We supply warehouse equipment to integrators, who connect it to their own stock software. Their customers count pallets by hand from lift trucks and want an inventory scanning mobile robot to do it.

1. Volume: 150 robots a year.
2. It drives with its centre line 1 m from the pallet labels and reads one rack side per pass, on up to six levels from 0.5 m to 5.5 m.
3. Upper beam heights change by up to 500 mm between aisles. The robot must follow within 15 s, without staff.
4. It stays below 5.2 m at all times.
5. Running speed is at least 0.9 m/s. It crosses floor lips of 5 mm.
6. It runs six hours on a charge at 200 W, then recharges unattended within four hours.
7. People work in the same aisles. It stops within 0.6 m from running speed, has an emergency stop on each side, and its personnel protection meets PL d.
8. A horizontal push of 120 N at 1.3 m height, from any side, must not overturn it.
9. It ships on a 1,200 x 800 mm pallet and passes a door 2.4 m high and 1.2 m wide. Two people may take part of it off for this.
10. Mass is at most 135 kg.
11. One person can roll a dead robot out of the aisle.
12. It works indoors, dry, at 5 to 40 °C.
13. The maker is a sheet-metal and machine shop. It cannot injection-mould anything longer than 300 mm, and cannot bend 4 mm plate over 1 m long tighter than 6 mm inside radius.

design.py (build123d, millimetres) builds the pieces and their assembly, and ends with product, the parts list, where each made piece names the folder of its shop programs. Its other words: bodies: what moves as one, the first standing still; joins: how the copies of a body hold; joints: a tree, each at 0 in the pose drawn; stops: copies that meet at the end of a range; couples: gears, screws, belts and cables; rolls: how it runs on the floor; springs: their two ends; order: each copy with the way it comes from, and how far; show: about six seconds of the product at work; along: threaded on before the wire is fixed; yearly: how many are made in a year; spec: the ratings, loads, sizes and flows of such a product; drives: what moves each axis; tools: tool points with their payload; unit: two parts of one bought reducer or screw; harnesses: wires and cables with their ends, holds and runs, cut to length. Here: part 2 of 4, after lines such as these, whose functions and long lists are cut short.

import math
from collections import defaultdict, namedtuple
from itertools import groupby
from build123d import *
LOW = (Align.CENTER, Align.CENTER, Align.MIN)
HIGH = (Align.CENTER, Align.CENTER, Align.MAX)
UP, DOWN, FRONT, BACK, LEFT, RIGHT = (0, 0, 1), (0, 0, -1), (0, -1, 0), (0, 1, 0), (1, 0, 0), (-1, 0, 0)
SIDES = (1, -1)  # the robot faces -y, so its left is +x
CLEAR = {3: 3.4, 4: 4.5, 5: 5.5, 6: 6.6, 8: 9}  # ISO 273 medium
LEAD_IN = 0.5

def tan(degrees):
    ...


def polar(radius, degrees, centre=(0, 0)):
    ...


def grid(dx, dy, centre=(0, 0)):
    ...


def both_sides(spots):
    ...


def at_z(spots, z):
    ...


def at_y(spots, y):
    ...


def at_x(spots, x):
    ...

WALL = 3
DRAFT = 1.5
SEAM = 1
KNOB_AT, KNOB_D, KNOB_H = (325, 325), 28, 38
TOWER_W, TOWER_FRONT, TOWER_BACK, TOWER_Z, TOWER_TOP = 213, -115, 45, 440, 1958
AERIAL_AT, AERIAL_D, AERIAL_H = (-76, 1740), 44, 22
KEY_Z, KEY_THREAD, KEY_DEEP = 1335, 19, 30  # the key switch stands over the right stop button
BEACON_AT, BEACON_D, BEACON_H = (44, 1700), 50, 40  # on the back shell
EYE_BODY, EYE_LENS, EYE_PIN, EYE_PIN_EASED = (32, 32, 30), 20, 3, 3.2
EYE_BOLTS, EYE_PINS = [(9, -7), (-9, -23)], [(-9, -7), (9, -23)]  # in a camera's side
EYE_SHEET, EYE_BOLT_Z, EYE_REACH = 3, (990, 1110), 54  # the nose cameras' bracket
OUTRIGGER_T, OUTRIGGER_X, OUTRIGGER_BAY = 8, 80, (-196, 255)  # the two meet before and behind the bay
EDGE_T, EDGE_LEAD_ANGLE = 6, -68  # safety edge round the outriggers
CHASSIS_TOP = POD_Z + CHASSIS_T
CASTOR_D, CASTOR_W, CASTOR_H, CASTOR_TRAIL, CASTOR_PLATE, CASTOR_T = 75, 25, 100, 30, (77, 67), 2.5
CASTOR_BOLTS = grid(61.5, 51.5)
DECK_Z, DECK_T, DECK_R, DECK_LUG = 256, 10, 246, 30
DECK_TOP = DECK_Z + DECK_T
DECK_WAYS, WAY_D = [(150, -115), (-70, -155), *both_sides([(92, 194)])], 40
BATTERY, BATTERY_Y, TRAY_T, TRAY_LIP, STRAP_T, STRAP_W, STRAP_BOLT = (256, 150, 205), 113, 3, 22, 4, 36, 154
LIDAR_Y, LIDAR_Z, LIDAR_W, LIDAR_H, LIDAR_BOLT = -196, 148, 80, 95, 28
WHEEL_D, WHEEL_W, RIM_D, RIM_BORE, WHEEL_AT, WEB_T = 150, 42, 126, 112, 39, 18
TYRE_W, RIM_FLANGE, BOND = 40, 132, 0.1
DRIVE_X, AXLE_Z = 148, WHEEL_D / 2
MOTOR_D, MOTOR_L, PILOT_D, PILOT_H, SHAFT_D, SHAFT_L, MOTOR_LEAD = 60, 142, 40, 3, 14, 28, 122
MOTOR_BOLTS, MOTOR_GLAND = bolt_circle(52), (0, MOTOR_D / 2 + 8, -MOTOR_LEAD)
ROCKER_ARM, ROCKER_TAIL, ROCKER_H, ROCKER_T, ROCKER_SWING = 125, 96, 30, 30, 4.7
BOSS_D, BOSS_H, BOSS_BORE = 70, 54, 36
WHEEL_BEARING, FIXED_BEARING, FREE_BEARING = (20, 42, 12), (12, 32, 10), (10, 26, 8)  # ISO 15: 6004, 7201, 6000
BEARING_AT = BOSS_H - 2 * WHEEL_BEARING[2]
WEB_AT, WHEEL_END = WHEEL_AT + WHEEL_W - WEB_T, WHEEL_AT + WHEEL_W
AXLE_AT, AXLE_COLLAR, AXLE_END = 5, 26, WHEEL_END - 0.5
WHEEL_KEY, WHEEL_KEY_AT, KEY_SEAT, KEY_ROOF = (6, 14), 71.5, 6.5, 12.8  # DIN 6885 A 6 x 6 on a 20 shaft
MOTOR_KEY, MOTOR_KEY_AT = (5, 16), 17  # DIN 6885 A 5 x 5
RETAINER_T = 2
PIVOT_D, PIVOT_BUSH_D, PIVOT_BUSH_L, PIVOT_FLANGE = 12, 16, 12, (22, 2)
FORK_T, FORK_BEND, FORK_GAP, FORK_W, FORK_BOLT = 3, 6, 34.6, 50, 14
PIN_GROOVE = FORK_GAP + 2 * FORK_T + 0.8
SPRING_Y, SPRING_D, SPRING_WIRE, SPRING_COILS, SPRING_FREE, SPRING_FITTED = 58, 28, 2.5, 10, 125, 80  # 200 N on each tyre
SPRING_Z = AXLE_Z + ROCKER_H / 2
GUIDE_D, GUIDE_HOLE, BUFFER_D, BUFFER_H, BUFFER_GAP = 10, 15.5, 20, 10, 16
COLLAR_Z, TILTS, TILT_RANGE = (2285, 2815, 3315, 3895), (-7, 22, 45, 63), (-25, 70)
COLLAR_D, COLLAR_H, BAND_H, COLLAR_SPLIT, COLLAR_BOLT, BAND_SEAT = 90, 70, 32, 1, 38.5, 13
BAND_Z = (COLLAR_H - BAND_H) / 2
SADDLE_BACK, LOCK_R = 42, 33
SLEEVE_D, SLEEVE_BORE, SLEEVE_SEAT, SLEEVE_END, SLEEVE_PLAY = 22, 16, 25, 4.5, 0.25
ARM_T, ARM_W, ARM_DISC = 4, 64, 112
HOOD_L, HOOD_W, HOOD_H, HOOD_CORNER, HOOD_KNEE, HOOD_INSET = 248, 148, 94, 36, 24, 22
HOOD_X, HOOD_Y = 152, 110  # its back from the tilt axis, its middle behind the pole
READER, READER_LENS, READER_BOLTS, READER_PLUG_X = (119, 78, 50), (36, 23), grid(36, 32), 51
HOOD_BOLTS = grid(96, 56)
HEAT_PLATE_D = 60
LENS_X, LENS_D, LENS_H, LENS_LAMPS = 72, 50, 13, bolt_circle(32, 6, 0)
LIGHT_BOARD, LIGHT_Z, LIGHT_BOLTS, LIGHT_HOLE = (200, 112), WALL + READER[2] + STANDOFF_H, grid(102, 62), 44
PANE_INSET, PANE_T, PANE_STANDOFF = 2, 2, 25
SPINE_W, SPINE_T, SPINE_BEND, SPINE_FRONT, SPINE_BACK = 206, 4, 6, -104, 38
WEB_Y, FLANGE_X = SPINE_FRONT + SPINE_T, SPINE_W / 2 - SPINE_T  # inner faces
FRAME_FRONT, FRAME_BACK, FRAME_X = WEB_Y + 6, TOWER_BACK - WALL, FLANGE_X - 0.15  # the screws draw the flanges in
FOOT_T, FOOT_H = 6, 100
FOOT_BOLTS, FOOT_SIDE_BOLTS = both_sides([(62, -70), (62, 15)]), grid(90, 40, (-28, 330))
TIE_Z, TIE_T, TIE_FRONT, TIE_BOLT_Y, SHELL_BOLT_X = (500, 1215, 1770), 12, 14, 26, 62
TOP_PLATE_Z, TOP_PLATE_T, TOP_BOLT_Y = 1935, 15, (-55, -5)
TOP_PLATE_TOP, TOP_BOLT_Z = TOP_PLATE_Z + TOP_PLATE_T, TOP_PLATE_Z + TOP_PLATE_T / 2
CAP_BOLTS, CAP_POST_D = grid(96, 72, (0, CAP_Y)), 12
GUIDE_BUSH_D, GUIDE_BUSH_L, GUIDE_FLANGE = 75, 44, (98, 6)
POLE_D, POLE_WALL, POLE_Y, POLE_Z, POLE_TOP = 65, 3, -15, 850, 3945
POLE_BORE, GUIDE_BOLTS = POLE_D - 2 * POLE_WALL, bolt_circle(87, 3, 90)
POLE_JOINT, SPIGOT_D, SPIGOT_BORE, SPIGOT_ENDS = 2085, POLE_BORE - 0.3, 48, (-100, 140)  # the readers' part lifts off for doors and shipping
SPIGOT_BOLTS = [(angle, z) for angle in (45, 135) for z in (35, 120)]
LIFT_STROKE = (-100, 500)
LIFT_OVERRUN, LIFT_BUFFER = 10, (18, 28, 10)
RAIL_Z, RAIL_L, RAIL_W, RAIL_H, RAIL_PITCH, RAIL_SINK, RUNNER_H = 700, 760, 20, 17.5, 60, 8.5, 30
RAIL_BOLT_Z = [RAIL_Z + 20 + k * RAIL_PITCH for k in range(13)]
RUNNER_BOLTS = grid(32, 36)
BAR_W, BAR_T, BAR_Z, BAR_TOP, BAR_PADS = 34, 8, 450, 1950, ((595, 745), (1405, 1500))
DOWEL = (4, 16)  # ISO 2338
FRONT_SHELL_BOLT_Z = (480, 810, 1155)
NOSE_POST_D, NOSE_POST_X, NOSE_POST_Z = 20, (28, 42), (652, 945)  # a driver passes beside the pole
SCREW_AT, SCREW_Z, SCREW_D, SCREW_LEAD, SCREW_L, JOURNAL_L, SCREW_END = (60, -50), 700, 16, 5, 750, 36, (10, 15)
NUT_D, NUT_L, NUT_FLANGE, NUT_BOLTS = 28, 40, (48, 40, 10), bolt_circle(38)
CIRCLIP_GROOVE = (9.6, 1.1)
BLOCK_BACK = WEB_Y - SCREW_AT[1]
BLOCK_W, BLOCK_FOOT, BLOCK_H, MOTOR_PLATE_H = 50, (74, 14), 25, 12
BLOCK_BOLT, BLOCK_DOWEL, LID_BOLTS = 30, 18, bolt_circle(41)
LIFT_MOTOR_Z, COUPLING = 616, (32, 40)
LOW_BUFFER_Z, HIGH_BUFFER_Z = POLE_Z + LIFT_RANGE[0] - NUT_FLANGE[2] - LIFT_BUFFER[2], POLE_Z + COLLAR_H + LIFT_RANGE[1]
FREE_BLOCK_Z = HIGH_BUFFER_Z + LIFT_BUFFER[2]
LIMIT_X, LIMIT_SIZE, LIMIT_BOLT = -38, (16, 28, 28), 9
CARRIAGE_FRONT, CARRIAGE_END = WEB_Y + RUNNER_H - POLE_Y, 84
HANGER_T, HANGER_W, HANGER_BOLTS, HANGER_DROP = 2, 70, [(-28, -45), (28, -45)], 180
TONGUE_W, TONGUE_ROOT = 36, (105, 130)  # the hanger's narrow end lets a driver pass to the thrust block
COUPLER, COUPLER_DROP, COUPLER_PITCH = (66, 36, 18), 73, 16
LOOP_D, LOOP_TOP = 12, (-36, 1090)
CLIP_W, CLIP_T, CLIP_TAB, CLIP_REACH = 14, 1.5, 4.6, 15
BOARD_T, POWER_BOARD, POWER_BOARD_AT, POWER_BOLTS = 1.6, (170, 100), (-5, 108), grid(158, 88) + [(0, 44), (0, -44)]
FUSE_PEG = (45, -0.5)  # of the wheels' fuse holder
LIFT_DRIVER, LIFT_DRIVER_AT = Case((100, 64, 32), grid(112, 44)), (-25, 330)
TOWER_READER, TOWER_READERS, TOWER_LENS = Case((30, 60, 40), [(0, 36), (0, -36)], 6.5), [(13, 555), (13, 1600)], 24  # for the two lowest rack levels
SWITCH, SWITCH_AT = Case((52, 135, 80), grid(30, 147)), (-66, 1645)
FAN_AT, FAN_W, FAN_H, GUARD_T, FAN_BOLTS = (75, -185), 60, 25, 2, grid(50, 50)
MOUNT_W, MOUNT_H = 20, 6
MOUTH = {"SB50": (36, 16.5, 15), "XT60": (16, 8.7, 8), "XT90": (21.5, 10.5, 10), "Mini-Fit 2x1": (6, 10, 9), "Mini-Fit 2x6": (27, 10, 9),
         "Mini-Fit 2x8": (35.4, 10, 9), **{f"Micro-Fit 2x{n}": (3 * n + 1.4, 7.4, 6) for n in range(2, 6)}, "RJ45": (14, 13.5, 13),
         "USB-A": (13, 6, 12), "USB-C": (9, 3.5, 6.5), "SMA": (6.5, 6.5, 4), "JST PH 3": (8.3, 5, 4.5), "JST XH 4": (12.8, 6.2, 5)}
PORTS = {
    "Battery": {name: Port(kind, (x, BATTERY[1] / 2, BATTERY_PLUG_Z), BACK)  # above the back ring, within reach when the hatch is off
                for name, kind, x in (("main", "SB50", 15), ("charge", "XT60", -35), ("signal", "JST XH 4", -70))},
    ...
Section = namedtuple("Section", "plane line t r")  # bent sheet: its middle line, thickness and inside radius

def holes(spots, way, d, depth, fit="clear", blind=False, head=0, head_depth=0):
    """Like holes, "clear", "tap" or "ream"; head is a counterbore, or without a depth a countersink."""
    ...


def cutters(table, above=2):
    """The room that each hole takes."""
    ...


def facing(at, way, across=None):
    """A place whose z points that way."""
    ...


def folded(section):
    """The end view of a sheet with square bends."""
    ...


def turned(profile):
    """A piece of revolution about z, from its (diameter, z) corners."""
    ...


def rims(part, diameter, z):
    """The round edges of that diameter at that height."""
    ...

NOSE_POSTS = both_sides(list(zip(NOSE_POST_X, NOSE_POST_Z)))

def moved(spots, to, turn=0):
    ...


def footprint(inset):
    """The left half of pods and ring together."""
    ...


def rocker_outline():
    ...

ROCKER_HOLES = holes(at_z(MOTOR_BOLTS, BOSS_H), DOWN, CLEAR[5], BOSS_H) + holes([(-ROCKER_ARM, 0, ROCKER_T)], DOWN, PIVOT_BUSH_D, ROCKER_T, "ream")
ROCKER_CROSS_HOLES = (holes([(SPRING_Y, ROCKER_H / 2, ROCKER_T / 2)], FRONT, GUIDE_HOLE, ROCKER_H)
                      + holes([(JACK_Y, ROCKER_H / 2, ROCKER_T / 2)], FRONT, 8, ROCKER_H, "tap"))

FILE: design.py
def make_rocker():
    with BuildPart() as rocker:
        extrude(rocker_outline(), amount=ROCKER_T)
        Cylinder(BOSS_D / 2, BOSS_H, align=LOW)
        with Locations((0, 0, BOSS_H)):
            CounterBoreHole(BOSS_BORE / 2, WHEEL_BEARING[1] / 2, BOSS_H - BEARING_AT)  # H7
        Cylinder(PILOT_D / 2, PILOT_H + 1, align=LOW, mode=Mode.SUBTRACT)
        chamfer(rims(rocker, WHEEL_BEARING[1], BOSS_H) + rims(rocker, PILOT_D, 0), LEAD_IN)
        add(cutters(ROCKER_HOLES + ROCKER_CROSS_HOLES), mode=Mode.SUBTRACT)
    return rocker.part


def make_bearing_retainer():
    with BuildPart() as retainer:
        with BuildSketch():
            Circle(BOSS_D / 2 - 1)
            Circle(BOSS_BORE / 2, mode=Mode.SUBTRACT)
            with Locations(*MOTOR_BOLTS):
                Circle(CLEAR[5] / 2, mode=Mode.SUBTRACT)
        extrude(amount=RETAINER_T)
    return retainer.part


AXLE_D = WHEEL_BEARING[0]  # a push fit; the wheel's screw clamps the inner rings
AXLE_PROFILE = [(AXLE_D - 2 * LEAD_IN, AXLE_END), (AXLE_D, AXLE_END - LEAD_IN), (AXLE_D, BEARING_AT), (AXLE_COLLAR, BEARING_AT), (AXLE_COLLAR, AXLE_AT)]
AXLE_SOCKET = [(SHAFT_D + 2 * LEAD_IN, AXLE_AT), (SHAFT_D, AXLE_AT + LEAD_IN), (SHAFT_D, SHAFT_L + 0.5)]
AXLE_HOLES = holes([(0, 0, AXLE_END)], DOWN, 8, 20, "tap", True)
AXLE_SLOTS = [(WHEEL_KEY_AT, WHEEL_KEY[1], WHEEL_KEY[0], KEY_SEAT),  # middle, length, width and floor of the wheel key's seat
              (MOTOR_KEY_AT - 4, MOTOR_KEY[1] + 9, MOTOR_KEY[0], 5.5)]  # and of the open slot for the reducer's key
SPACER_BORE = AXLE_D + 0.2


def make_axle():
    with BuildPart() as axle:
        add(turned([(0, AXLE_END), *AXLE_PROFILE, *AXLE_SOCKET, (0, AXLE_SOCKET[-1][1])]))
        add(cutters(AXLE_HOLES), mode=Mode.SUBTRACT)
        for at, length, width, floor in AXLE_SLOTS:
            with BuildSketch(Plane.YZ.offset(floor)):
                with Locations((0, at)):
                    SlotOverall(length, width, rotation=90)
            extrude(amount=AXLE_D, mode=Mode.SUBTRACT)
    return axle.part


def make_wheel_spacer():
    with BuildPart() as spacer:
        Cylinder(AXLE_COLLAR / 2, WEB_AT - BOSS_H, align=LOW)
        Hole(SPACER_BORE / 2)
    return spacer.part


HUB_OUTSIDE = [(RIM_D - 2, WHEEL_AT), (RIM_D, WHEEL_AT + 2), (RIM_D, WHEEL_AT + TYRE_W), (RIM_FLANGE, WHEEL_AT + TYRE_W), (RIM_FLANGE, WHEEL_END)]
HUB_INSIDE = [(RIM_BORE, WHEEL_AT), (RIM_BORE, WEB_AT - 2), (RIM_BORE - 4, WEB_AT), (AXLE_D + 2 * LEAD_IN, WEB_AT), (AXLE_D, WEB_AT + LEAD_IN), (AXLE_D, WHEEL_END)]


def make_wheel_hub():
    with BuildPart() as hub:
        add(turned(HUB_OUTSIDE + HUB_INSIDE[::-1]))
        Box(KEY_ROOF, WHEEL_KEY[0], WHEEL_END, align=(Align.MIN, Align.CENTER, Align.MIN), mode=Mode.SUBTRACT)
    return hub.part


def bush_profile(bore, seat, length, flange):
    """A flanged bush that points to -z: outside, then inside, each from its nose to its flange."""
    return ([(seat - 2 * LEAD_IN, -length), (seat, 2 * LEAD_IN - length), (seat, 0), (flange[0], 0), flange],
            [(bore + 2 * LEAD_IN, -length), (bore, LEAD_IN - length), (bore, flange[1] - LEAD_IN), (bore + 2 * LEAD_IN, flange[1])])


PIVOT_BUSH = bush_profile(PIVOT_D + 0.12, PIVOT_BUSH_D + 0.09, PIVOT_BUSH_L, PIVOT_FLANGE)  # pressed in, its bore closes by 0.1; the fork shuts it in


def make_pivot_bush():
    return turned(PIVOT_BUSH[0] + PIVOT_BUSH[1][::-1])


PIN_D, PIN_L, CLIP_GROOVE = PIVOT_D - 0.08, PIN_GROOVE + 4, (9, 1.3)  # DIN 6799 size 9
PIN_PROFILE = [(PIN_D - 2 * LEAD_IN, -PIN_L), (PIN_D, LEAD_IN - PIN_L), (PIN_D, 0), (17, 0), (17, 3)]


def make_pivot_pin():
    with BuildPart() as pin:
        add(turned([(0, -PIN_L), *PIN_PROFILE, (0, 3)]))
        with BuildSketch(Plane.XY.offset(-PIN_GROOVE)):
            Circle(PIVOT_D)
            Circle(CLIP_GROOVE[0] / 2, mode=Mode.SUBTRACT)
        extrude(amount=-CLIP_GROOVE[1], mode=Mode.SUBTRACT)
    return pin.part


FORK_LEG, FORK_EYE = (FORK_GAP + FORK_T) / 2, AXLE_Z - CHASSIS_TOP
FORK_SECTION = Section(Plane.XZ, [(-FORK_LEG, FORK_EYE + 14), (-FORK_LEG, FORK_T / 2), (FORK_LEG, FORK_T / 2), (FORK_LEG, FORK_EYE + 14)], FORK_T, FORK_BEND)
FORK_HOLES = (holes([(FORK_GAP / 2 + FORK_T, 0, FORK_EYE)], RIGHT, PIVOT_D, FORK_GAP + 2 * FORK_T, "ream")
              + holes([(0, side * FORK_BOLT, 0) for side in SIDES], UP, CLEAR[6], FORK_T))


def make_pivot_fork():
    with BuildPart() as fork:
        extrude(folded(FORK_SECTION), amount=FORK_W / 2, both=True)
        add(cutters(FORK_HOLES), mode=Mode.SUBTRACT)
    return fork.part


BUFFER_TOP = SPRING_Z + BUFFER_GAP + BUFFER_H - CHASSIS_TOP
SPRING_TOP = SPRING_Z + SPRING_FITTED - CHASSIS_TOP
GUIDE_PROFILE = [(GUIDE_D - 2 * LEAD_IN, 0), (GUIDE_D, LEAD_IN), (GUIDE_D, BUFFER_TOP), (BUFFER_D, BUFFER_TOP), (BUFFER_D, SPRING_TOP),
                 (SPRING_D + 2, SPRING_TOP), (SPRING_D + 2, SPRING_TOP + 5)]
GUIDE_HOLES = holes([(0, 0, 0)], UP, 6, 12, "tap", True)


def make_spring_guide():
    with BuildPart() as guide:
        add(turned([(0, 0), *GUIDE_PROFILE, (0, GUIDE_PROFILE[-1][1])]))
        add(cutters(GUIDE_HOLES), mode=Mode.SUBTRACT)
    return guide.part


def make_wheel_spring():
    with BuildPart() as spring:
        Cylinder(SPRING_D / 2, SPRING_FITTED, align=LOW)
        Hole(SPRING_D / 2 - SPRING_WIRE)
    return spring.part


# ================================================================ tower frame and mast lift
FOOT_LEG = FRAME_X - FOOT_T / 2
FOOT_SECTION = Section(Plane.XZ.offset(-SPINE_BACK), [(-FOOT_LEG, FOOT_H), (-FOOT_LEG, FOOT_T / 2), (FOOT_LEG, FOOT_T / 2), (FOOT_LEG, FOOT_H)], FOOT_T, 8)
FOOT_HOLES = [hole for side in SIDES for hole in holes([(side * FRAME_X, y, z - DECK_TOP) for y, z in FOOT_SIDE_BOLTS], (-side, 0, 0), 6, FOOT_T, "tap")]


def make_spine_foot():
    with BuildPart() as foot:
        extrude(folded(FOOT_SECTION), amount=SPINE_BACK - FRAME_FRONT, dir=FRONT)
        fillet(foot.edges().filter_by(Axis.X).group_by(Axis.Z)[-1], 8)
        with Locations(*FOOT_BOLTS):
            Hole(CLEAR[8] / 2)
        add(cutters(FOOT_HOLES), mode=Mode.SUBTRACT)
    return foot.part


SPINE_LEG, SPINE_WEB = (SPINE_W - SPINE_T) / 2, SPINE_FRONT + SPINE_T / 2
SPINE_SECTION = Section(Plane.XY.offset(DECK_TOP), [(-SPINE_LEG, SPINE_BACK), (-SPINE_LEG, SPINE_WEB), (SPINE_LEG, SPINE_WEB), (SPINE_LEG, SPINE_BACK)], SPINE_T, SPINE_BEND)
BLOCK_BOLT_Z = (SCREW_Z - BLOCK_H / 2, FREE_BLOCK_Z + BLOCK_H / 2, LIFT_MOTOR_Z + MOTOR_PLATE_H / 2)
BLOCK_BOLTS, BLOCK_DOWELS = ([(SCREW_AT[0] + side * x, z) for z in BLOCK_BOLT_Z for side in SIDES] for x in (BLOCK_BOLT, BLOCK_DOWEL))
DOWELS = BLOCK_DOWELS + [((RAIL_W + DOWEL[0]) / 2, z) for z in RAIL_BOLT_Z[::6]]  # the rail is pushed against the last three
LIMIT_Z = (POLE_Z + LIFT_STROKE[0] - 5, POLE_Z + COLLAR_H + LIFT_STROKE[1] + 5)
LIMIT_BOLTS = [(LIMIT_X, z + side * LIMIT_BOLT) for z in LIMIT_Z for side in SIDES]
FLANGE_BOLTS = [(TIE_BOLT_Y, z) for z in TIE_Z] + [(y, TOP_BOLT_Z) for y in TOP_BOLT_Y]
LOOP_CLIP_BOLT = (-FLANGE_X, LOOP_TOP[0] + CLIP_REACH, LOOP_TOP[1])
SPINE_HOLES = (holes(at_y(LIMIT_BOLTS, SPINE_FRONT), BACK, 3, SPINE_T, "tap") + holes(at_y(BLOCK_BOLTS, SPINE_FRONT), BACK, CLEAR[5], SPINE_T)
               + holes(at_y(moved(SWITCH.bolts, SWITCH_AT) + moved(LIFT_DRIVER.bolts, LIFT_DRIVER_AT), SPINE_FRONT), BACK, 4, SPINE_T, "tap")
               + [hole for at in TOWER_READERS for hole in holes(at_x(moved(TOWER_READER.bolts, at), SPINE_W / 2), RIGHT, 4, SPINE_T, "tap")]
               + holes([(-SPINE_W / 2, *LOOP_CLIP_BOLT[1:])], LEFT, 4, SPINE_T, "tap")
               + [hole for side in SIDES for hole in holes(at_x(FLANGE_BOLTS, side * SPINE_W / 2), (-side, 0, 0), CLEAR[4], SPINE_T, head=9.2)])


def make_spine():
    with BuildPart() as spine:
        extrude(folded(SPINE_SECTION), amount=TOWER_TOP - SEAM - DECK_TOP, dir=UP)
        with BuildSketch(Plane.XZ.offset(-WEB_Y)):
            with Locations(*[(0, z) for z in RAIL_BOLT_Z], *DOWELS):
                Circle(CLEAR[5] / 2)
            with Locations(*NOSE_POSTS):
                Circle(CLEAR[4] / 2)
        extrude(amount=SPINE_T, mode=Mode.SUBTRACT)
        with BuildSketch(Plane.YZ):
            with Locations(*FOOT_SIDE_BOLTS):
                Circle(CLEAR[6] / 2)
        extrude(amount=SPINE_W, both=True, mode=Mode.SUBTRACT)
        with BuildSketch(Plane.YZ):
            with Locations(AERIAL_AT):
                Circle(6.5)
            with Locations(*TOWER_READERS):
                Circle(TOWER_LENS / 2 + 0.3)
        extrude(amount=SPINE_W, mode=Mode.SUBTRACT)
        add(cutters(SPINE_HOLES), mode=Mode.SUBTRACT)
    return spine.part


BAR_HOLES = (holes(at_z([(0, z) for z in RAIL_BOLT_Z] + BLOCK_BOLTS, BAR_T), DOWN, 5, BAR_T, "tap")
             + holes([(0, z, BAR_T) for z in FRONT_SHELL_BOLT_Z + EYE_BOLT_Z], DOWN, 4, BAR_T, "tap")
             + holes(at_z(DOWELS, BAR_T), DOWN, DOWEL[0], BAR_T, "ream"))


def make_backing_bar():
    """The lift's datum: the dowels of rail, bearing blocks and motor plate are reamed in one jig, and their screws draw the web flat on it."""
    with BuildPart() as bar:
        with BuildSketch() as plan:
            with Locations((0, BAR_Z)):
                Rectangle(BAR_W, BAR_TOP - BAR_Z, align=(Align.CENTER, Align.MIN))
            for low, high in BAR_PADS:
                with Locations((0, low)):
                    Rectangle(FLANGE_X, high - low, align=Align.MIN)
            fillet(plan.vertices(), 5)
            with Locations(NOSE_POSTS[0]):
                Circle(NOSE_POST_D / 2 + SEAM, mode=Mode.SUBTRACT)
        extrude(amount=BAR_T)
        add(cutters(BAR_HOLES), mode=Mode.SUBTRACT)
    return bar.part


def frame_holes(side_ys, z):
    """Threads in the edges of a cross member, for the spine's flanges and the back shell."""
    return (holes(at_z(both_sides([(SHELL_BOLT_X, FRAME_BACK)]), z), FRONT, 4, 10, "tap", True)
            + [hole for side in SIDES for hole in holes([(side * FRAME_X, y, z) for y in side_ys], (-side, 0, 0), 4, 10, "tap", True)])


TIE_HOLES = frame_holes([TIE_BOLT_Y], TIE_T / 2)


def tie_outline():
    with BuildSketch() as outline:
        with Locations((0, TIE_FRONT)):
            Rectangle(2 * FRAME_X, FRAME_BACK - TIE_FRONT, align=(Align.CENTER, Align.MIN))
        with Locations((0, POLE_Y)):  # the carriage's bands pass here
            Circle(COLLAR_D / 2 + 2, mode=Mode.SUBTRACT)
        with Locations((BEACON_AT[0], FRAME_BACK)):  # and the back shell's wires here
            Rectangle(16, 32, mode=Mode.SUBTRACT)
        fillet(outline.vertices(), 2)
    return outline.sketch


def make_cross_tie():
    with BuildPart() as tie:
        extrude(tie_outline(), amount=TIE_T)
        add(cutters(TIE_HOLES), mode=Mode.SUBTRACT)
    return tie.part


TOP_PLATE_HOLES = (holes(at_z(CAP_BOLTS, TOP_PLATE_T), DOWN, CLEAR[4], TOP_PLATE_T)
                   + holes(at_z(moved(GUIDE_BOLTS, (0, POLE_Y)), TOP_PLATE_T), DOWN, 4, TOP_PLATE_T, "tap"))
TOP_PLATE_EDGE_HOLES = frame_holes(TOP_BOLT_Y, TOP_PLATE_T / 2)


def top_plate_outline():
    with BuildSketch() as outline:
        with Locations((0, FRAME_FRONT)):
            RectangleRounded(2 * FRAME_X, FRAME_BACK - FRAME_FRONT, 3, align=(Align.CENTER, Align.MIN))
    return outline.sketch


def make_top_plate():
    with BuildPart() as plate:
        extrude(top_plate_outline(), amount=TOP_PLATE_T)
        with Locations((0, POLE_Y)):
            Hole(GUIDE_BUSH_D / 2)
        chamfer(rims(plate, GUIDE_BUSH_D, TOP_PLATE_T), LEAD_IN)
        add(cutters(TOP_PLATE_HOLES + TOP_PLATE_EDGE_HOLES), mode=Mode.SUBTRACT)
    return plate.part


GUIDE_BUSH = bush_profile(POLE_D + 0.6, GUIDE_BUSH_D - 0.1, GUIDE_BUSH_L, GUIDE_FLANGE)
GUIDE_BUSH_HOLES = holes(at_z(GUIDE_BOLTS, GUIDE_FLANGE[1]), DOWN, CLEAR[4], GUIDE_FLANGE[1])


def make_guide_bush():
    with BuildPart() as bush:
        add(turned(GUIDE_BUSH[0] + GUIDE_BUSH[1][::-1]))
        add(cutters(GUIDE_BUSH_HOLES), mode=Mode.SUBTRACT)
    return bush.part


def block_outline():
    """A bracket that reaches from the spine's web round the lift screw, whose axis is its origin; its foot is screwed from the open side."""
    with BuildSketch() as outline:
        RectangleRounded(BLOCK_W, BLOCK_W, 8)
        Rectangle(BLOCK_W, -BLOCK_BACK, align=(Align.CENTER, Align.MAX))
        with Locations((0, BLOCK_BACK)):
            Rectangle(*BLOCK_FOOT, align=(Align.CENTER, Align.MIN))
        fillet(outline.vertices().group_by(Axis.Y)[0], 4)
        with Locations(*both_sides([(BLOCK_W / 2, BLOCK_BACK + BLOCK_FOOT[1] + 6)])):  # the cutter runs out past the screw's seat
            Circle(6, mode=Mode.SUBTRACT)
    return outline.sketch


def block_holes(height):
    return (holes(at_z(both_sides([(BLOCK_BOLT, BLOCK_BACK)]), height / 2), BACK, CLEAR[5], BLOCK_FOOT[1])
            + holes(at_z(both_sides([(BLOCK_DOWEL, BLOCK_BACK)]), height / 2), BACK, DOWEL[0], 7, "ream", True))


FIXED_BLOCK_HOLES = holes(at_z(LID_BOLTS, BLOCK_H), DOWN, 3, 8, "tap", True)
FIXED_BORE, FREE_SEAT = 28, FREE_BLOCK_Z + BLOCK_H - SCREW_Z - SCREW_L + 2  # the steady bearing floats 2 above its floor


def make_thrust_block():
    with BuildPart() as block:
        extrude(block_outline(), amount=BLOCK_H)
        with Locations((0, 0, BLOCK_H)):
            CounterBoreHole(FIXED_BORE / 2, FIXED_BEARING[1] / 2, 2 * FIXED_BEARING[2])  # H7
        chamfer(rims(block, FIXED_BEARING[1], BLOCK_H), LEAD_IN)
        add(cutters(FIXED_BLOCK_HOLES + block_holes(BLOCK_H)), mode=Mode.SUBTRACT)
    return block.part


LID_H, LID_COLLAR = LOW_BUFFER_Z - SCREW_Z, 34
LID_OUTSIDE = [(LID_COLLAR - 2 * LEAD_IN, LID_H), (LID_COLLAR, LID_H - LEAD_IN), (LID_COLLAR, RETAINER_T), (BLOCK_W, RETAINER_T), (BLOCK_W, 0)]
LID_RECESS = [(FIXED_BORE, 0), (FIXED_BORE, 1)]  # it bears on the outer ring only


def make_thrust_lid():
    """Its collar carries the lower buffer."""
    with BuildPart() as lid:
        add(turned([*LID_OUTSIDE, *LID_RECESS, (LIFT_BUFFER[0], 1), (LIFT_BUFFER[0], LID_H)]))
        with Locations(*LID_BOLTS):
            Hole(CLEAR[3] / 2)
    return lid.part


def make_steady_block():
    with BuildPart() as block:
        extrude(block_outline(), amount=BLOCK_H)
        with Locations((0, 0, BLOCK_H)):
            CounterBoreHole(LIFT_BUFFER[0] / 2, FREE_BEARING[1] / 2, FREE_SEAT)  # H7
        chamfer(rims(block, FREE_BEARING[1], BLOCK_H), LEAD_IN)
        add(cutters(block_holes(BLOCK_H)), mode=Mode.SUBTRACT)
    return block.part


MOTOR_PLATE_HOLES = holes(at_z(MOTOR_BOLTS, MOTOR_PLATE_H), DOWN, CLEAR[5], MOTOR_PLATE_H)


def make_motor_plate():
    with BuildPart() as plate:
        extrude(block_outline(), amount=MOTOR_PLATE_H)
        Hole(PILOT_D / 2)
        chamfer(rims(plate, PILOT_D, 0) + rims(plate, PILOT_D, MOTOR_PLATE_H), LEAD_IN)
        add(cutters(MOTOR_PLATE_HOLES + block_holes(MOTOR_PLATE_H)), mode=Mode.SUBTRACT)
    return plate.part


def band_threads(y, way):
    return holes(at_y(grid(2 * COLLAR_BOLT, 2 * BAND_Z, (0, COLLAR_H / 2)), y), way, 5, 13, "tap", True)


NUT_AT, NUT_SEAT, NUT_DEEP = (SCREW_AT[0], SCREW_AT[1] - POLE_Y), NUT_D + 0.5, NUT_L - NUT_FLANGE[2] + 2
RUNNER_SEAT = CARRIAGE_FRONT + 15
CARRIAGE_RUNNER_HOLES = holes(at_y(moved(RUNNER_BOLTS, (0, COLLAR_H / 2)), -20), FRONT, CLEAR[5], -20 - CARRIAGE_FRONT, head=10, head_depth=-20 - RUNNER_SEAT)
CARRIAGE_UNDER_HOLES = holes(at_z(moved(NUT_BOLTS, NUT_AT) + HANGER_BOLTS, 0), UP, 5, 12, "tap", True)
CARRIAGE_BAND_HOLES = band_threads(-COLLAR_SPLIT, FRONT)


def carriage_outline():
    """The pole's axis is its origin."""
    with BuildSketch() as outline:
        with Locations((-COLLAR_D / 2, CARRIAGE_FRONT)):
            RectangleRounded(COLLAR_D / 2 + CARRIAGE_END, -COLLAR_SPLIT - CARRIAGE_FRONT, 2, align=Align.MIN)
        Circle(POLE_D / 2, mode=Mode.SUBTRACT)
    return outline.sketch


def make_mast_carriage():
    with BuildPart() as carriage:
        extrude(carriage_outline(), amount=COLLAR_H)
        with Locations(NUT_AT):
            Hole(LIFT_BUFFER[0] / 2)
            Cylinder(NUT_SEAT / 2, NUT_DEEP, align=LOW, mode=Mode.SUBTRACT)
        chamfer(rims(carriage, NUT_SEAT, 0), LEAD_IN)
        add(cutters(CARRIAGE_RUNNER_HOLES + CARRIAGE_UNDER_HOLES + CARRIAGE_BAND_HOLES), mode=Mode.SUBTRACT)
    return carriage.part


HANGER_FACE, COUPLER_BOLTS = -LOOP_D / 2 - CLIP_T, both_sides([(COUPLER_PITCH, -COUPLER_DROP)])
HANGER_SECTION = Section(Plane.YZ, [(CARRIAGE_FRONT + 2, -HANGER_T / 2), (HANGER_FACE - HANGER_T / 2, -HANGER_T / 2),
                                    (HANGER_FACE - HANGER_T / 2, -HANGER_DROP - 8)], HANGER_T, 2)


def make_cable_hanger():
    """The pole stands on it; it carries the coupler at which the readers' cables part, and the moving end of their loop."""
    with BuildPart() as hanger:
        extrude(folded(HANGER_SECTION), amount=HANGER_W / 2, both=True)
        with BuildSketch(Plane.XZ):
            Polygon((HANGER_W / 2, -TONGUE_ROOT[0]), (TONGUE_W / 2, -TONGUE_ROOT[1]), (TONGUE_W / 2, -2 * HANGER_DROP), (HANGER_W / 2, -2 * HANGER_DROP), align=None)
            mirror(about=Plane.YZ)
        extrude(amount=HANGER_W, mode=Mode.SUBTRACT)
        fillet(hanger.edges().filter_by(Axis.Y).group_by(Axis.Z)[0], 12)
        with Locations(*HANGER_BOLTS):
            Hole(CLEAR[5] / 2)
        with Locations(*[facing(at, BACK) for at in at_y([(0, -HANGER_DROP), *COUPLER_BOLTS], HANGER_FACE)]):
            Hole(CLEAR[4] / 2)
    return hanger.part


# ================================================================ pole, collars and readers
def spigot_holes(d, *size, **words):
    return [hole for angle, z in SPIGOT_BOLTS for hole in holes([(*polar(d / 2, angle), z)], (*polar(-1, angle), 0), *size, **words)]


POLE_HOLES = (holes([(0, POLE_D / 2, z - POLE_JOINT) for z in COLLAR_Z], FRONT, SLEEVE_D + 0.5, POLE_WALL + 3)  # cable ways
              + spigot_holes(POLE_D, CLEAR[4], POLE_WALL, head=9.6))
SPIGOT_HOLES = spigot_holes(SPIGOT_D, 4, (SPIGOT_D - SPIGOT_BORE) / 2, "tap")


def make_pole_tube(length, table=()):
    with BuildPart() as pole:
        with BuildSketch():
            Circle(POLE_D / 2)
            Circle(POLE_BORE / 2, mode=Mode.SUBTRACT)
        extrude(amount=length)
        if table:
            add(cutters(table), mode=Mode.SUBTRACT)
    return pole.part


SPIGOT_PROFILE = [(SPIGOT_D - 2, SPIGOT_ENDS[1]), (SPIGOT_D, SPIGOT_ENDS[1] - 3), (SPIGOT_D, SPIGOT_ENDS[0] + 3), (SPIGOT_D - 2, SPIGOT_ENDS[0])]


def make_pole_spigot():  # bonded into the pole's foot
    with BuildPart() as spigot:
        add(turned([*SPIGOT_PROFILE, *[(SPIGOT_BORE, z) for z in SPIGOT_ENDS]]))
        add(cutters(SPIGOT_HOLES), mode=Mode.SUBTRACT)
    return spigot.part


BAND_HOLES = holes(at_z(both_sides([(COLLAR_BOLT, -30)]), BAND_H / 2), BACK, CLEAR[5], 30 - COLLAR_SPLIT, head=10, head_depth=30 - BAND_SEAT)


def band_outline():
    with BuildSketch() as outline:
        Circle(COLLAR_D / 2)
        Circle(POLE_D / 2, mode=Mode.SUBTRACT)
        split(bisect_by=Plane.XZ.offset(COLLAR_SPLIT))
    return outline.sketch


def make_collar_band():
    with BuildPart() as band:
        extrude(band_outline(), amount=BAND_H)
        add(cutters(BAND_HOLES), mode=Mode.SUBTRACT)
    return band.part


SADDLE_HOLES = (band_threads(COLLAR_SPLIT, BACK)
                + holes(at_z(both_sides([(LOCK_R, SADDLE_BACK)]), COLLAR_H / 2), FRONT, 6, 13, "tap", True)
                + holes([(0, SADDLE_BACK, COLLAR_H / 2)], FRONT, SLEEVE_SEAT, 13, "ream"))


def saddle_outline():
    with BuildSketch() as outline:
        with Locations((0, COLLAR_SPLIT)):
            Rectangle(COLLAR_D, SADDLE_BACK - COLLAR_SPLIT, align=(Align.CENTER, Align.MIN))
        fillet(outline.vertices().group_by(Axis.Y)[-1], 7)
        Circle(POLE_D / 2, mode=Mode.SUBTRACT)
    return outline.sketch


def make_collar_saddle():
    with BuildPart() as saddle:
        extrude(saddle_outline(), amount=COLLAR_H)
        add(cutters(SADDLE_HOLES), mode=Mode.SUBTRACT)
    return saddle.part


SLEEVE_BODY = SADDLE_BACK - POLE_D / 2 - 2 * SLEEVE_PLAY
SLEEVE_SPIGOT = [(SLEEVE_D - 2 * LEAD_IN, SLEEVE_END), (SLEEVE_D, SLEEVE_END - LEAD_IN), (SLEEVE_D, 0), (SLEEVE_SEAT - 0.1, 0)]
SLEEVE_MOUTH = [(SLEEVE_BORE + 2, SLEEVE_END), (SLEEVE_BORE, SLEEVE_END - 1)]


def other_end(profile):
    return [(d, -SLEEVE_BODY - z) for d, z in profile]


def make_tilt_sleeve():  # the reader's pivot and its cable's way, shut in between pole and arm
    half = SLEEVE_MOUTH[::-1] + SLEEVE_SPIGOT
    return turned(half + other_end(half)[::-1])


ARM_Y, ARM_X = SADDLE_BACK + ARM_T / 2, HOOD_X - ARM_T / 2
ARM_SECTION = Section(Plane.XY, [(0, ARM_Y), (ARM_X, ARM_Y), (ARM_X, HOOD_Y + ARM_W / 2)], ARM_T, 5)


def make_tilt_arm():
    with BuildPart() as arm:
        extrude(folded(ARM_SECTION), amount=ARM_W / 2, both=True)
        fillet(arm.edges().filter_by(Axis.X).group_by(Axis.Y)[-1], 26)
        with BuildSketch(Plane.XZ.offset(-SADDLE_BACK)):
            Circle(ARM_DISC / 2)
        extrude(amount=-ARM_T)
        with BuildSketch(Plane.XZ.offset(-SADDLE_BACK)):
            Circle(SLEEVE_D / 2 + 0.25)
            for start in (0, 180):  # locking slots
                SlotArc(Edge.make_circle(LOCK_R, start_angle=start - TILT_RANGE[1], end_angle=start - TILT_RANGE[0]), CLEAR[6])
        extrude(amount=-ARM_T, mode=Mode.SUBTRACT)
        with BuildSketch(Plane.YZ.offset(HOOD_X)):
            with Locations(*[(HOOD_Y + y, x) for x, y in READER_BOLTS]):
                Circle(CLEAR[4] / 2)
        extrude(amount=-ARM_T, mode=Mode.SUBTRACT)
    return arm.part


def hood_outline(inset):
    with BuildSketch() as outline:
        RectangleRounded(HOOD_L - 2 * inset, HOOD_W - 2 * inset, HOOD_CORNER - inset)
    return outline.sketch


def hood_body(sections, blend):
    with BuildPart() as body:
        loft([Plane.XY.offset(z) * hood_outline(inset) for z, inset in sections], ruled=True)
        fillet([e for e in body.edges() if e.bounding_box().size.Z < 0.01 and 2 * WALL < e.center().Z < HOOD_H - WALL], blend)
    return body.part


HOOD_LEAN = (HOOD_H - 2 * HOOD_KNEE) * tan(DRAFT)


def hood_skin():
    return hood_body([(0, HOOD_INSET), (HOOD_KNEE, 4), (2 * HOOD_KNEE, HOOD_LEAN), (HOOD_H, 0)], 30)


def make_reader_hood():
    with BuildPart() as hood:
        add(hood_skin())
        add(hood_body([(WALL, HOOD_INSET + WALL / 2), (HOOD_KNEE + 1, 4 + WALL), (2 * HOOD_KNEE, HOOD_LEAN + WALL), (HOOD_H, WALL)], 30 - WALL), mode=Mode.SUBTRACT)
        fillet(hood.edges().filter_by_position(Axis.Z, WALL - 0.01, WALL + 0.01), WALL)
        extrude(Plane.XY.offset(HOOD_H) * hood_outline(PANE_INSET - 0.5), amount=-WALL, mode=Mode.SUBTRACT)  # rebate for the pane
        with BuildSketch():  # ring round the bracket
            Circle(ARM_W / 2 + 8)
            Circle(ARM_W / 2 + 4, mode=Mode.SUBTRACT)
        extrude(amount=0.7, mode=Mode.SUBTRACT)
        with BuildSketch():
            Circle(HEAT_PLATE_D / 2 + 0.3)
            with Locations(*HOOD_BOLTS):
                Circle(CLEAR[4] / 2)
            with Locations((READER_PLUG_X, 0)):
                Circle(8.5)
            with GridLocations(160, 10, 2, 7):  # vents
                SlotOverall(22, 3)
        extrude(amount=WALL, mode=Mode.SUBTRACT)
    return hood.part


def make_heat_plate():  # through the hood's floor it joins reader and arm, metal on metal
    with BuildPart() as plate:
        Cylinder(HEAT_PLATE_D / 2, WALL, align=LOW)
        with Locations(*READER_BOLTS):
            Hole(CLEAR[4] / 2)
    return plate.part


def make_reader_pane():
    with BuildPart() as pane:
        extrude(hood_outline(PANE_INSET), amount=PANE_T)
        with Locations(*LIGHT_BOLTS):
            Hole(2)
    return pane.part

def make_light_board():
    with BuildPart() as board:
        with BuildSketch():
            RectangleRounded(*LIGHT_BOARD, 20)
            Circle(LIGHT_HOLE / 2, mode=Mode.SUBTRACT)
            with Locations(*LIGHT_BOLTS):
                Circle(1.6, mode=Mode.SUBTRACT)
        extrude(amount=BOARD_T)
    return board.part


def make_power_board():
    with BuildPart() as board:
        with BuildSketch():
            RectangleRounded(*POWER_BOARD, 3)
            with Locations(*POWER_BOLTS):
                Circle(1.6, mode=Mode.SUBTRACT)
            with Locations(FUSE_PEG):
                Circle(1.2, mode=Mode.SUBTRACT)
        extrude(amount=BOARD_T)
    return board.part


# ================================================================ standard parts
CAP_HEAD = {3: (5.5, 2.5), 4: (7, 3), 5: (8.5, 4), 6: (10, 5), 8: (13, 6)}  # ISO 4762: head, key
BUTTON_HEAD = {3: (5.7, 2), 4: (7.6, 2.5), 5: (9.5, 3), 6: (10.5, 4), 8: (14, 5)}  # ISO 7380


def make_cap_screw(d, length):
    head, key = CAP_HEAD[d]
    with BuildPart() as screw:
        add(turned([(0, -length), (0.8 * d, -length), (d, 0.1 * d - length), (d, 0), (head, 0), (head, 0.9 * d), (0.9 * head, d), (0, d)]))
        with BuildSketch(Plane.XY.offset(d)):
            RegularPolygon(key / 2, 6, major_radius=False)
        extrude(amount=-0.55 * d, mode=Mode.SUBTRACT)
    return screw.part


def make_button_screw(d, length):
    (head, key), high = BUTTON_HEAD[d], 0.55 * d
    with BuildPart() as screw:
        with BuildSketch(Plane.XZ):
            with BuildLine():
                Polyline((0.6 * key, high), (0, high), (0, -length), (0.4 * d, -length), (d / 2, 0.1 * d - length), (d / 2, 0), (head / 2, 0), (head / 2, 0.15 * high))
                RadiusArc((0.6 * key, high), (head / 2, 0.15 * high), 0.7 * head)
            make_face()
        revolve(axis=Axis.Z)
        with BuildSketch(Plane.XY.offset(high)):
            RegularPolygon(key / 2, 6, major_radius=False)
        extrude(amount=-0.6 * high, mode=Mode.SUBTRACT)
    return screw.part


def make_sunk_screw(d, length):  # ISO 10642
    with BuildPart() as screw:
        add(turned([(0, -length), (0.8 * d, -length), (d, 0.1 * d - length), (d, -0.62 * d), (2.24 * d, 0), (0, 0)]))
        with BuildSketch():
            RegularPolygon(BUTTON_HEAD[d][1] / 2, 6, major_radius=False)
        extrude(amount=-0.44 * d, mode=Mode.SUBTRACT)
    return screw.part


def make_tapping_screw(d, length):
    with BuildPart() as screw:
        add(turned([(0, -length), (0.2 * d, -length), (d, 0.8 * d - length), (d, 0), (1.9 * d, 0), (1.9 * d, 0.5 * d), (1.25 * d, 0.83 * d), (0, 0.83 * d)]))
        with BuildSketch(Plane.XY.offset(0.83 * d)):
            Rectangle(d, 0.2 * d)
            Rectangle(0.2 * d, d)
        extrude(amount=-0.45 * d, mode=Mode.SUBTRACT)
    return screw.part


def make_nut(d, flats, height):
    with BuildPart() as nut:
        with BuildSketch():
            RegularPolygon(flats / 2, 6, major_radius=False)
            Circle(d / 2, mode=Mode.SUBTRACT)
        extrude(amount=height)
    return nut.part


def make_lock_nut(d, flats, height, collar):  # ISO 10511
    with BuildPart() as nut:
        add(make_nut(d, flats, height))
        add(make_ring(d, 0.9 * flats, collar))
    return nut.part


def make_dowel():
    with BuildPart() as dowel:
        Cylinder(DOWEL[0] / 2, DOWEL[1], align=LOW)
        chamfer(dowel.edges().filter_by(GeomType.CIRCLE), 0.4)
    return dowel.part


def make_circlip():  # DIN 471, 10 x 1
    with BuildPart() as clip:
        add(make_ring(CIRCLIP_GROOVE[0], 13.4, 1))
        Box(10, 1.5, 3, align=(Align.MIN, Align.CENTER, Align.CENTER), mode=Mode.SUBTRACT)
    return clip.part


def make_ring(bore, outside, height, align=LOW):
    """A washer, buffer or bearing ring."""
    with BuildPart() as ring:
        Cylinder(outside / 2, height, align=align)
        Hole(bore / 2)
    return ring.part


def make_inner_ring(size):
    bore, outside, width = size
    return make_ring(bore, bore + 0.32 * (outside - bore), width)


def make_outer_ring(size):
    bore, outside, width = size
    return make_ring(bore + 0.32 * (outside - bore) + 0.1, outside, width)


def make_e_clip():  # DIN 6799 size 9
    with BuildPart() as clip:
        add(make_ring(CLIP_GROOVE[0], 18.5, 1.1))
        Box(10, 7.6, 3, align=(Align.MIN, Align.CENTER, Align.CENTER), mode=Mode.SUBTRACT)
    return clip.part


def make_wheel_key():
    with BuildPart() as key:
        with BuildSketch(Plane.YZ):
            SlotOverall(WHEEL_KEY[1], WHEEL_KEY[0], rotation=90)
        extrude(amount=WHEEL_KEY[0])
    return key.part


def make_standoff(height):
    with BuildPart() as standoff:
        with BuildSketch():
            RegularPolygon(2.75, 6, major_radius=False)
        extrude(amount=height)
        Cylinder(1.5, 6, align=HIGH)
        with Locations((0, 0, height)):
            Hole(1.5, 8)
    return standoff.part


def make_pod_knob():
    with BuildPart() as knob:
        Cone(KNOB_D / 2, KNOB_D / 2 - 4, KNOB_H, align=LOW)
        fillet(knob.edges().sort_by(Axis.Z)[-1], 6)
        chamfer(knob.edges().sort_by(Axis.Z)[0], 2)
        Cylinder(2.5, 12, align=HIGH)
    return knob.part


def make_pole_plug():
    with BuildPart() as plug:
        Cylinder(POLE_D / 2, 5, align=LOW)
        fillet(plug.edges().sort_by(Axis.Z)[-1], 3)
        add(make_ring(POLE_BORE - 7, POLE_BORE - 3, 15, HIGH))
        with Locations(*[(0, 0, -z) for z in (5, 9, 13)]):
            add(make_ring(POLE_BORE - 5, POLE_BORE + 0.1, 1))
    return plug.part


def make_grommet():
    return turned([(WAY_D - 6, 2), (WAY_D + 6, 2), (WAY_D + 6, 0), (WAY_D, 0), (WAY_D, -DECK_T), (WAY_D + 2, -DECK_T), (WAY_D - 1, -DECK_T - 3),
                   (WAY_D - 6, -DECK_T - 3)])


def make_tie_mount():
    with BuildPart() as mount:
        Box(MOUNT_W, MOUNT_W, 2, align=LOW)
        fillet(mount.edges().filter_by(Axis.Z), 2)
        Box(10, 6, MOUNT_H, align=LOW)
        with Locations((0, 0, 2)):
            Box(5.5, 6, 2.2, align=LOW, mode=Mode.SUBTRACT)
    return mount.part


def make_cable_clip():
    """A P-clip: the cable runs along y, and the screw stands at the origin."""
    with BuildPart() as clip:
        with BuildSketch(Plane.XZ):
            with Locations((-CLIP_REACH, 0)):
                Rectangle(CLIP_REACH + 6, CLIP_TAB, align=Align.MIN)
            with Locations((-CLIP_REACH, LOOP_D / 2 + CLIP_T)):
                Circle(LOOP_D / 2 + CLIP_T)
                Circle(LOOP_D / 2, mode=Mode.SUBTRACT)
        extrude(amount=CLIP_W / 2, both=True)
        Hole(CLEAR[4] / 2)
    return clip.part


# ================================================================ bought units
CASTOR_CROWN, CASTOR_AXLE, CASTOR_HUB = -11.5, (-CASTOR_TRAIL, 0, CASTOR_D / 2 - CASTOR_H), 32


def make_castor_plate():
    with BuildPart() as plate:
        Box(*CASTOR_PLATE, CASTOR_T, align=HIGH)
        fillet(plate.edges().filter_by(Axis.Z), 6)
        with Locations(*CASTOR_BOLTS):
            Hole(4.1)
        under = CASTOR_CROWN - CASTOR_T - 0.2  # ball race and riveted king pin
        add(turned([(0, -1), (36, -1), (36, -CASTOR_T), (46, -6.8), (10, -6.8), (10, under), (15, under), (10, under - 2.4), (0, under - 2.4)]))
    return plate.part


def make_castor_fork():
    x, _, z = CASTOR_AXLE
    with BuildPart() as fork:
        with BuildSketch(Plane.XZ) as side:
            Polygon((25, CASTOR_CROWN), (-25, CASTOR_CROWN), (x - 12, z - 10), (x + 6, z - 10), (25, CASTOR_CROWN - 9), align=None)
            fillet(side.vertices().group_by(Axis.Y)[0], 8)
        extrude(amount=CASTOR_HUB / 2 + CASTOR_T, both=True)
        with Locations((0, 0, CASTOR_CROWN - CASTOR_T)):
            Box(2 * CASTOR_D, CASTOR_HUB, CASTOR_H, align=HIGH, mode=Mode.SUBTRACT)
        with Locations((0, 0, CASTOR_CROWN)):
            Cone(25, 23, 4.5, align=LOW)
            Hole(5.1, 6)
        with Locations(facing(CASTOR_AXLE, BACK)):
            Cylinder(4, CASTOR_HUB + 14)
    return fork.part


def make_castor_wheel():
    with BuildPart() as wheel:
        with Locations(facing(CASTOR_AXLE, BACK)):
            Cylinder(CASTOR_D / 2, CASTOR_W)
            fillet(wheel.edges().filter_by(GeomType.CIRCLE), 4)
            Cylinder(9, CASTOR_HUB - 0.4)
            Hole(4.1)
    return wheel.part


def make_safety_edge():
    with BuildPart() as edge:
        extrude(footprint(1 - EDGE_T), amount=OUTRIGGER_T, dir=UP)
        extrude(footprint(1), amount=OUTRIGGER_T, dir=UP, mode=Mode.SUBTRACT)
    return edge.part


def make_tyre():
    with BuildPart() as tyre:
        Cylinder(WHEEL_D / 2, TYRE_W, align=LOW)
        fillet(tyre.edges().filter_by(GeomType.CIRCLE), 5)
        Hole(RIM_D / 2 + BOND)
    return tyre.part


def make_gearmotor():
    """Reducer, motor, brake and encoder, one behind the other under the flange."""
    with BuildPart() as motor:
        add(turned([(0, PILOT_H), (PILOT_D - 1, PILOT_H), (PILOT_D, PILOT_H - LEAD_IN), (PILOT_D, 0), (MOTOR_D, 0), (MOTOR_D, -48), (MOTOR_D - 3, -48),
                    (MOTOR_D - 3, -104), (MOTOR_D, -104), (MOTOR_D, 3 - MOTOR_L), (MOTOR_D - 6, -MOTOR_L), (0, -MOTOR_L)]))
        Cylinder(SHAFT_D / 2 + 0.05, 40, mode=Mode.SUBTRACT)
        with Locations(*MOTOR_BOLTS):
            Hole(2.5, 11)
        with Locations(facing((0, 0, -MOTOR_LEAD), BACK)):  # cable gland
            Cylinder(7, MOTOR_D / 2 + 8, align=LOW)
    return motor.part


def make_gearmotor_shaft():
    with BuildPart() as shaft:
        with Locations((0, 0, -19.9)):
            Cylinder(SHAFT_D / 2, SHAFT_L + 19.9, align=LOW)
        chamfer(shaft.edges().sort_by(Axis.Z)[-1], LEAD_IN)
        with BuildSketch(Plane.YZ.offset(4)):
            with Locations((0, MOTOR_KEY_AT)):
                SlotOverall(MOTOR_KEY[1], MOTOR_KEY[0], rotation=90)
        extrude(amount=MOTOR_KEY[0])
    return shaft.part


def make_coupling():
    d, length = COUPLING
    with BuildPart() as coupling:
        add(turned([(SHAFT_D, 0), (d, 0), (d, 14), (d - 2, 14), (d - 2, length - 14), (d, length - 14), (d, length), (SCREW_END[0], length),
                    (SCREW_END[0], length / 2 + 2), (SHAFT_D, length / 2 + 2)]))
        Box(9.3, MOTOR_KEY[0], length / 2, align=(Align.MIN, Align.CENTER, Align.MIN), mode=Mode.SUBTRACT)
        with Locations((0, 0, length)):  # clamping slit
            Box(d, 1, 14, align=(Align.MIN, Align.CENTER, Align.MAX), mode=Mode.SUBTRACT)
    return coupling.part


def make_ball_screw():
    end, top, seat = -JOURNAL_L - SCREW_END[1], SCREW_L + 11, FREE_BEARING[0] + 0.01  # m5
    (root, width), at = CIRCLIP_GROOVE, SCREW_L + FREE_BEARING[2]
    groove = [(seat, at), (root, at), (root, at + width), (seat, at + width)]
    return turned([(0, end), (SCREW_END[0] - 1, end), (SCREW_END[0], end + LEAD_IN), (SCREW_END[0], -JOURNAL_L), (FIXED_BEARING[0], -JOURNAL_L), (FIXED_BEARING[0], 0),
                   (SCREW_D, 0), (SCREW_D, SCREW_L), (seat, SCREW_L), *groove, (seat, top - LEAD_IN), (seat - 1, top), (0, top)])


def make_ball_nut():
    d, flats, t = NUT_FLANGE
    with BuildPart() as nut:
        with BuildSketch():
            Circle(d / 2)
            Rectangle(d, flats, mode=Mode.INTERSECT)
        extrude(amount=-t)
        Cylinder(NUT_D / 2, NUT_L - t, align=LOW)
        Hole(SCREW_D / 2)
        with Locations(*NUT_BOLTS):
            Hole(CLEAR[5] / 2)
    return nut.part


def rail_section(play):
    w, waist, h = RAIL_W / 2 + play, 7.3 + play, RAIL_H
    half = [(w, -play), (w, 0.45 * h), (waist, 0.58 * h), (waist, 0.68 * h), (w, 0.8 * h), (w, h + play)]
    with BuildSketch(Plane.YZ) as section:
        Polygon(*half, *[(-y, z) for y, z in reversed(half)], align=None)
    return section.sketch


def make_rail():
    with BuildPart() as rail:
        extrude(rail_section(0), amount=RAIL_L, dir=LEFT)
        with Locations(*[(z - RAIL_Z, 0, RAIL_H) for z in RAIL_BOLT_Z]):
            CounterBoreHole(3, 4.75, RAIL_SINK)
    return rail.part


def make_rail_runner():
    with BuildPart() as runner:
        with Locations((0, 0, 4.6)):
            Box(50.5, 44, RUNNER_H - 4.6, align=LOW)
            Box(77.5, 42.5, RUNNER_H - 6, align=LOW)  # end caps
        extrude(rail_section(0.1), amount=40, both=True, mode=Mode.SUBTRACT)
        with Locations(*[(z, x, RUNNER_H) for x, z in RUNNER_BOLTS]):
            Hole(2.5, 6)
    return runner.part


def sockets(unit):
    """The room that the plugs take in a unit."""
    with BuildPart() as mouths:
        for port in PORTS[unit].values():
            w, h, deep = MOUTH[port.kind]
            with Locations(facing(port.at, port.out, port.row)):
                Box(w, h, 2 * deep)
                with Locations((0, 0, -1)):  # the contacts
                    Box(0.7 * w, 0.8, deep, align=HIGH, mode=Mode.SUBTRACT)
    return mouths.part


def make_case(unit, case, fins=False):
    """A boxed unit on its flange."""
    w, d, h = case.size
    with BuildPart() as box:
        Box(w, d, h, align=LOW)
        fillet(box.edges().filter_by(Axis.Z), 2)
        with BuildSketch():
            RectangleRounded(max(w, 2 * case.bolts[0][0] + 12), max(d, 2 * case.bolts[0][1] + 12), 2)
            with Locations(*case.bolts):
                Circle(CLEAR[4] / 2, mode=Mode.SUBTRACT)
        extrude(amount=case.flange)
        if fins:
            with BuildSketch(Plane.XY.offset(h)):
                with Locations((-8, d / 6)), GridLocations(8, 0, 8, 1):
                    Rectangle(4, d / 2)
            extrude(amount=-3, mode=Mode.SUBTRACT)
        add(sockets(unit), mode=Mode.SUBTRACT)
    return box.part


def make_tower_reader():
    with BuildPart() as reader:
        add(make_case("Tower reader", TOWER_READER))
        Cylinder(TOWER_LENS / 2, SPINE_T + WALL, align=HIGH)  # lens and ring light end flush with the window
        with Locations(facing((0, 0, -SPINE_T - WALL), DOWN)):
            Hole(TOWER_LENS / 4, 1)
    return reader.part


def make_mast_coupler():
    with BuildPart() as coupler:
        Box(*COUPLER, align=LOW)
        with Locations(*[(x, 0) for x, _ in COUPLER_BOLTS]):
            Hole(2, 8)
        add(sockets("Mast coupler"), mode=Mode.SUBTRACT)
    return coupler.part


def make_battery():
    with BuildPart() as battery:
        Box(*BATTERY, align=LOW)
        fillet(battery.edges(), 4)
        add(sockets("Battery"), mode=Mode.SUBTRACT)
    return battery.part


def make_lidar():
    with BuildPart() as lidar:
        Box(LIDAR_W, LIDAR_W, 46, align=LOW)
        fillet(lidar.edges().filter_by(Axis.Z), 6)
        Cone(LIDAR_W / 2 - 1, LIDAR_W / 2 - 5, LIDAR_H, align=LOW)  # its beam leaves in the slot under the drum
        with GridLocations(2 * LIDAR_BOLT, 0, 2, 1):
            Hole(2, 8)
    return lidar.part


def make_eye(unit, eye):
    """A camera that looks along z, with two threads and two locating pins in its side."""
    side = EYE_BODY[0] / 2
    with BuildPart() as sensor:
        Box(*EYE_BODY, align=HIGH)
        fillet(sensor.edges().filter_by(Axis.Z), 2)
        Cylinder(EYE_LENS / 2, eye.barrel, align=LOW)
        with Locations((0, 0, eye.barrel)):
            Hole(EYE_LENS / 2 - 2, 1)
        with Locations(*[facing(at, LEFT) for at in at_x(EYE_BOLTS, side)]):
            Hole(1.5, 6)
        with Locations(*[facing(at, LEFT) for at in at_x(EYE_PINS, side)]):
            Cylinder(EYE_PIN / 2 - 0.01, EYE_SHEET - LEAD_IN, align=LOW)
        add(sockets(unit), mode=Mode.SUBTRACT)
    return sensor.part


def make_fan():
    with BuildPart() as fan:
        Box(FAN_W, FAN_W, FAN_H, align=LOW)
        fillet(fan.edges().filter_by(Axis.Z), 4)
        Hole(FAN_W / 2 - 2)
        Cylinder(13, FAN_H - 2, align=LOW)
        with PolarLocations(0, 2, 45, 180):  # struts
            Box(FAN_W, 3, 3, align=LOW)
        with Locations((0, 0, 14)), PolarLocations(19, 7):  # blades
            Box(15, 18, 1, rotation=(50, 0, 0))
        with Locations(*FAN_BOLTS):
            Hole(CLEAR[4] / 2)
    return fan.part


def make_finger_guard():
    with BuildPart() as guard:
        with BuildSketch():
            RectangleRounded(FAN_W, FAN_W, 4)
            for radius in (28, 21, 14):
                Circle(radius, mode=Mode.SUBTRACT)
                Circle(radius - 5.5)
            with PolarLocations(0, 2, 45, 180):
                Rectangle(FAN_W, 2)
            with Locations(*FAN_BOLTS):
                Circle(CLEAR[4] / 2, mode=Mode.SUBTRACT)
        extrude(amount=GUARD_T)
    return guard.part


def make_limit_switch():
    with BuildPart() as switch:
        Box(*LIMIT_SIZE, align=LOW)
        with Locations(*[(0, side * LIMIT_BOLT, LIMIT_SIZE[2]) for side in SIDES]):
            CounterBoreHole(CLEAR[3] / 2, 3.2, LIMIT_SIZE[2] - 4)
    return switch.part


def make_stop_button():
    with BuildPart() as button:
        add(turned([(0, -13), (22, -13), (22, 0), (29.5, 0), (29.5, 11), (18, 11), (18, 20), (40, 20), (40, 37), (0, 37)]))
        fillet(button.edges().sort_by(Axis.Z)[-1], 9)
    return button.part


def make_stop_contacts():
    with BuildPart() as contacts:
        with Locations((0, 0, -13)):
            Box(29.5, 29.5, 6, align=HIGH)
            Box(22, 38, 34, align=HIGH)
    return contacts.part


def make_panel_switch(key):
    """The key switch with its key, or the reset button."""
    with BuildPart() as switch:
        add(turned([(0, -KEY_DEEP), (16, -KEY_DEEP), (16, -16), (KEY_THREAD, -16), (KEY_THREAD, 0), (23, 0), (23, 1.5), (KEY_THREAD, 4), (0, 4)]))
        if key:
            with BuildSketch(Plane.YZ):
                Rectangle(8, 10, align=(Align.CENTER, Align.MIN))
                with Locations((0, 17)):
                    RectangleRounded(22, 18, 6)
            extrude(amount=2, both=True)
        else:
            Cylinder(7, 6, align=LOW)
    return switch.part


def make_beacon():
    with BuildPart() as beacon:
        add(turned([(0, -13), (22, -13), (22, 0), (BEACON_D, 0), (BEACON_D, BEACON_H), (0, BEACON_H)]))
        fillet(beacon.edges().sort_by(Axis.Z)[-1], 20)
    return beacon.part


def make_aerial():
    with BuildPart() as aerial:
        Cylinder(AERIAL_D / 2, AERIAL_H, align=LOW)
        fillet(aerial.edges().sort_by(Axis.Z)[-1], 5)
        Cylinder(6, 16, align=HIGH)
    return aerial.part


def make_code_reader():
    with BuildPart() as reader:
        Box(*READER, align=LOW)
        fillet(reader.edges().filter_by(Axis.Z), 8)
        with Locations((0, 0, READER[2])):
            Cylinder(READER_LENS[0] / 2, READER_LENS[1], align=LOW)
        with Locations((0, 0, READER[2] + READER_LENS[1])):
            Hole(READER_LENS[0] / 2 - 3, 2)
        with Locations(*READER_BOLTS, *HOOD_BOLTS):
            Hole(2, 10)
        with Locations(*at_z(LIGHT_BOLTS, READER[2])):
            Hole(1.5, 8)
        with Locations((READER_PLUG_X, 0)):  # M12 X-coded socket, IEC 61076-2-109
            Hole(6, 10)
        add(sockets("Code reader"), mode=Mode.SUBTRACT)
    return reader.part


def make_lens_cluster():
    """Six collimators under one face, on a foot between the LEDs."""
    with BuildPart() as lens:
        Cylinder(6, LENS_H, align=LOW)
        with Locations((0, 0, LENS_H)):
            Cylinder(LENS_D / 2, 2, align=HIGH)
        with Locations(*at_z(LENS_LAMPS, 3)):
            Cone(3, 7.5, LENS_H - 5, align=LOW)
    return lens.part


PLUG_L = 40


def make_reader_plug():
    return turned([(0, -9), (12, -9), (12, 0), (15, 0), (15, 14), (13, 14), (13, 28), (8, PLUG_L), (0, PLUG_L)])


# ================================================================ where each copy stands, in the order of assembly
PLACES, BODIES, ORDER, JOINS, JOINTS, STOPS, SPRINGS = defaultdict(list), defaultdict(list, frame=[]), [], [], [], [], []


def place(piece, spots, body="frame"):
    """Sets copies of a piece on a body, and gives their names."""
    names = []
    for spot in spots if isinstance(spots, list) else [spots]:
        PLACES[piece].append(spot if isinstance(spot, Location) else Pos(*spot))
        names.append(f"{piece}-{len(PLACES[piece])}")
    BODIES[body] += names
    return names


def place_of(copy):
    piece, _, number = copy.rpartition("-")
    return PLACES[piece][int(number) - 1]


def point(spot, at=(0, 0, 0)):
    return [round(v, 3) for v in (spot * Pos(*at)).position]


def heading(spot, way=UP):
    return [round(v, 6) for v in (spot * Pos(*way)).position - spot.position]


def put(steps, names, way=UP, travel=60):
    steps.append({"put": names, "from": list(way), "travel": travel} if steps else {"put": names})
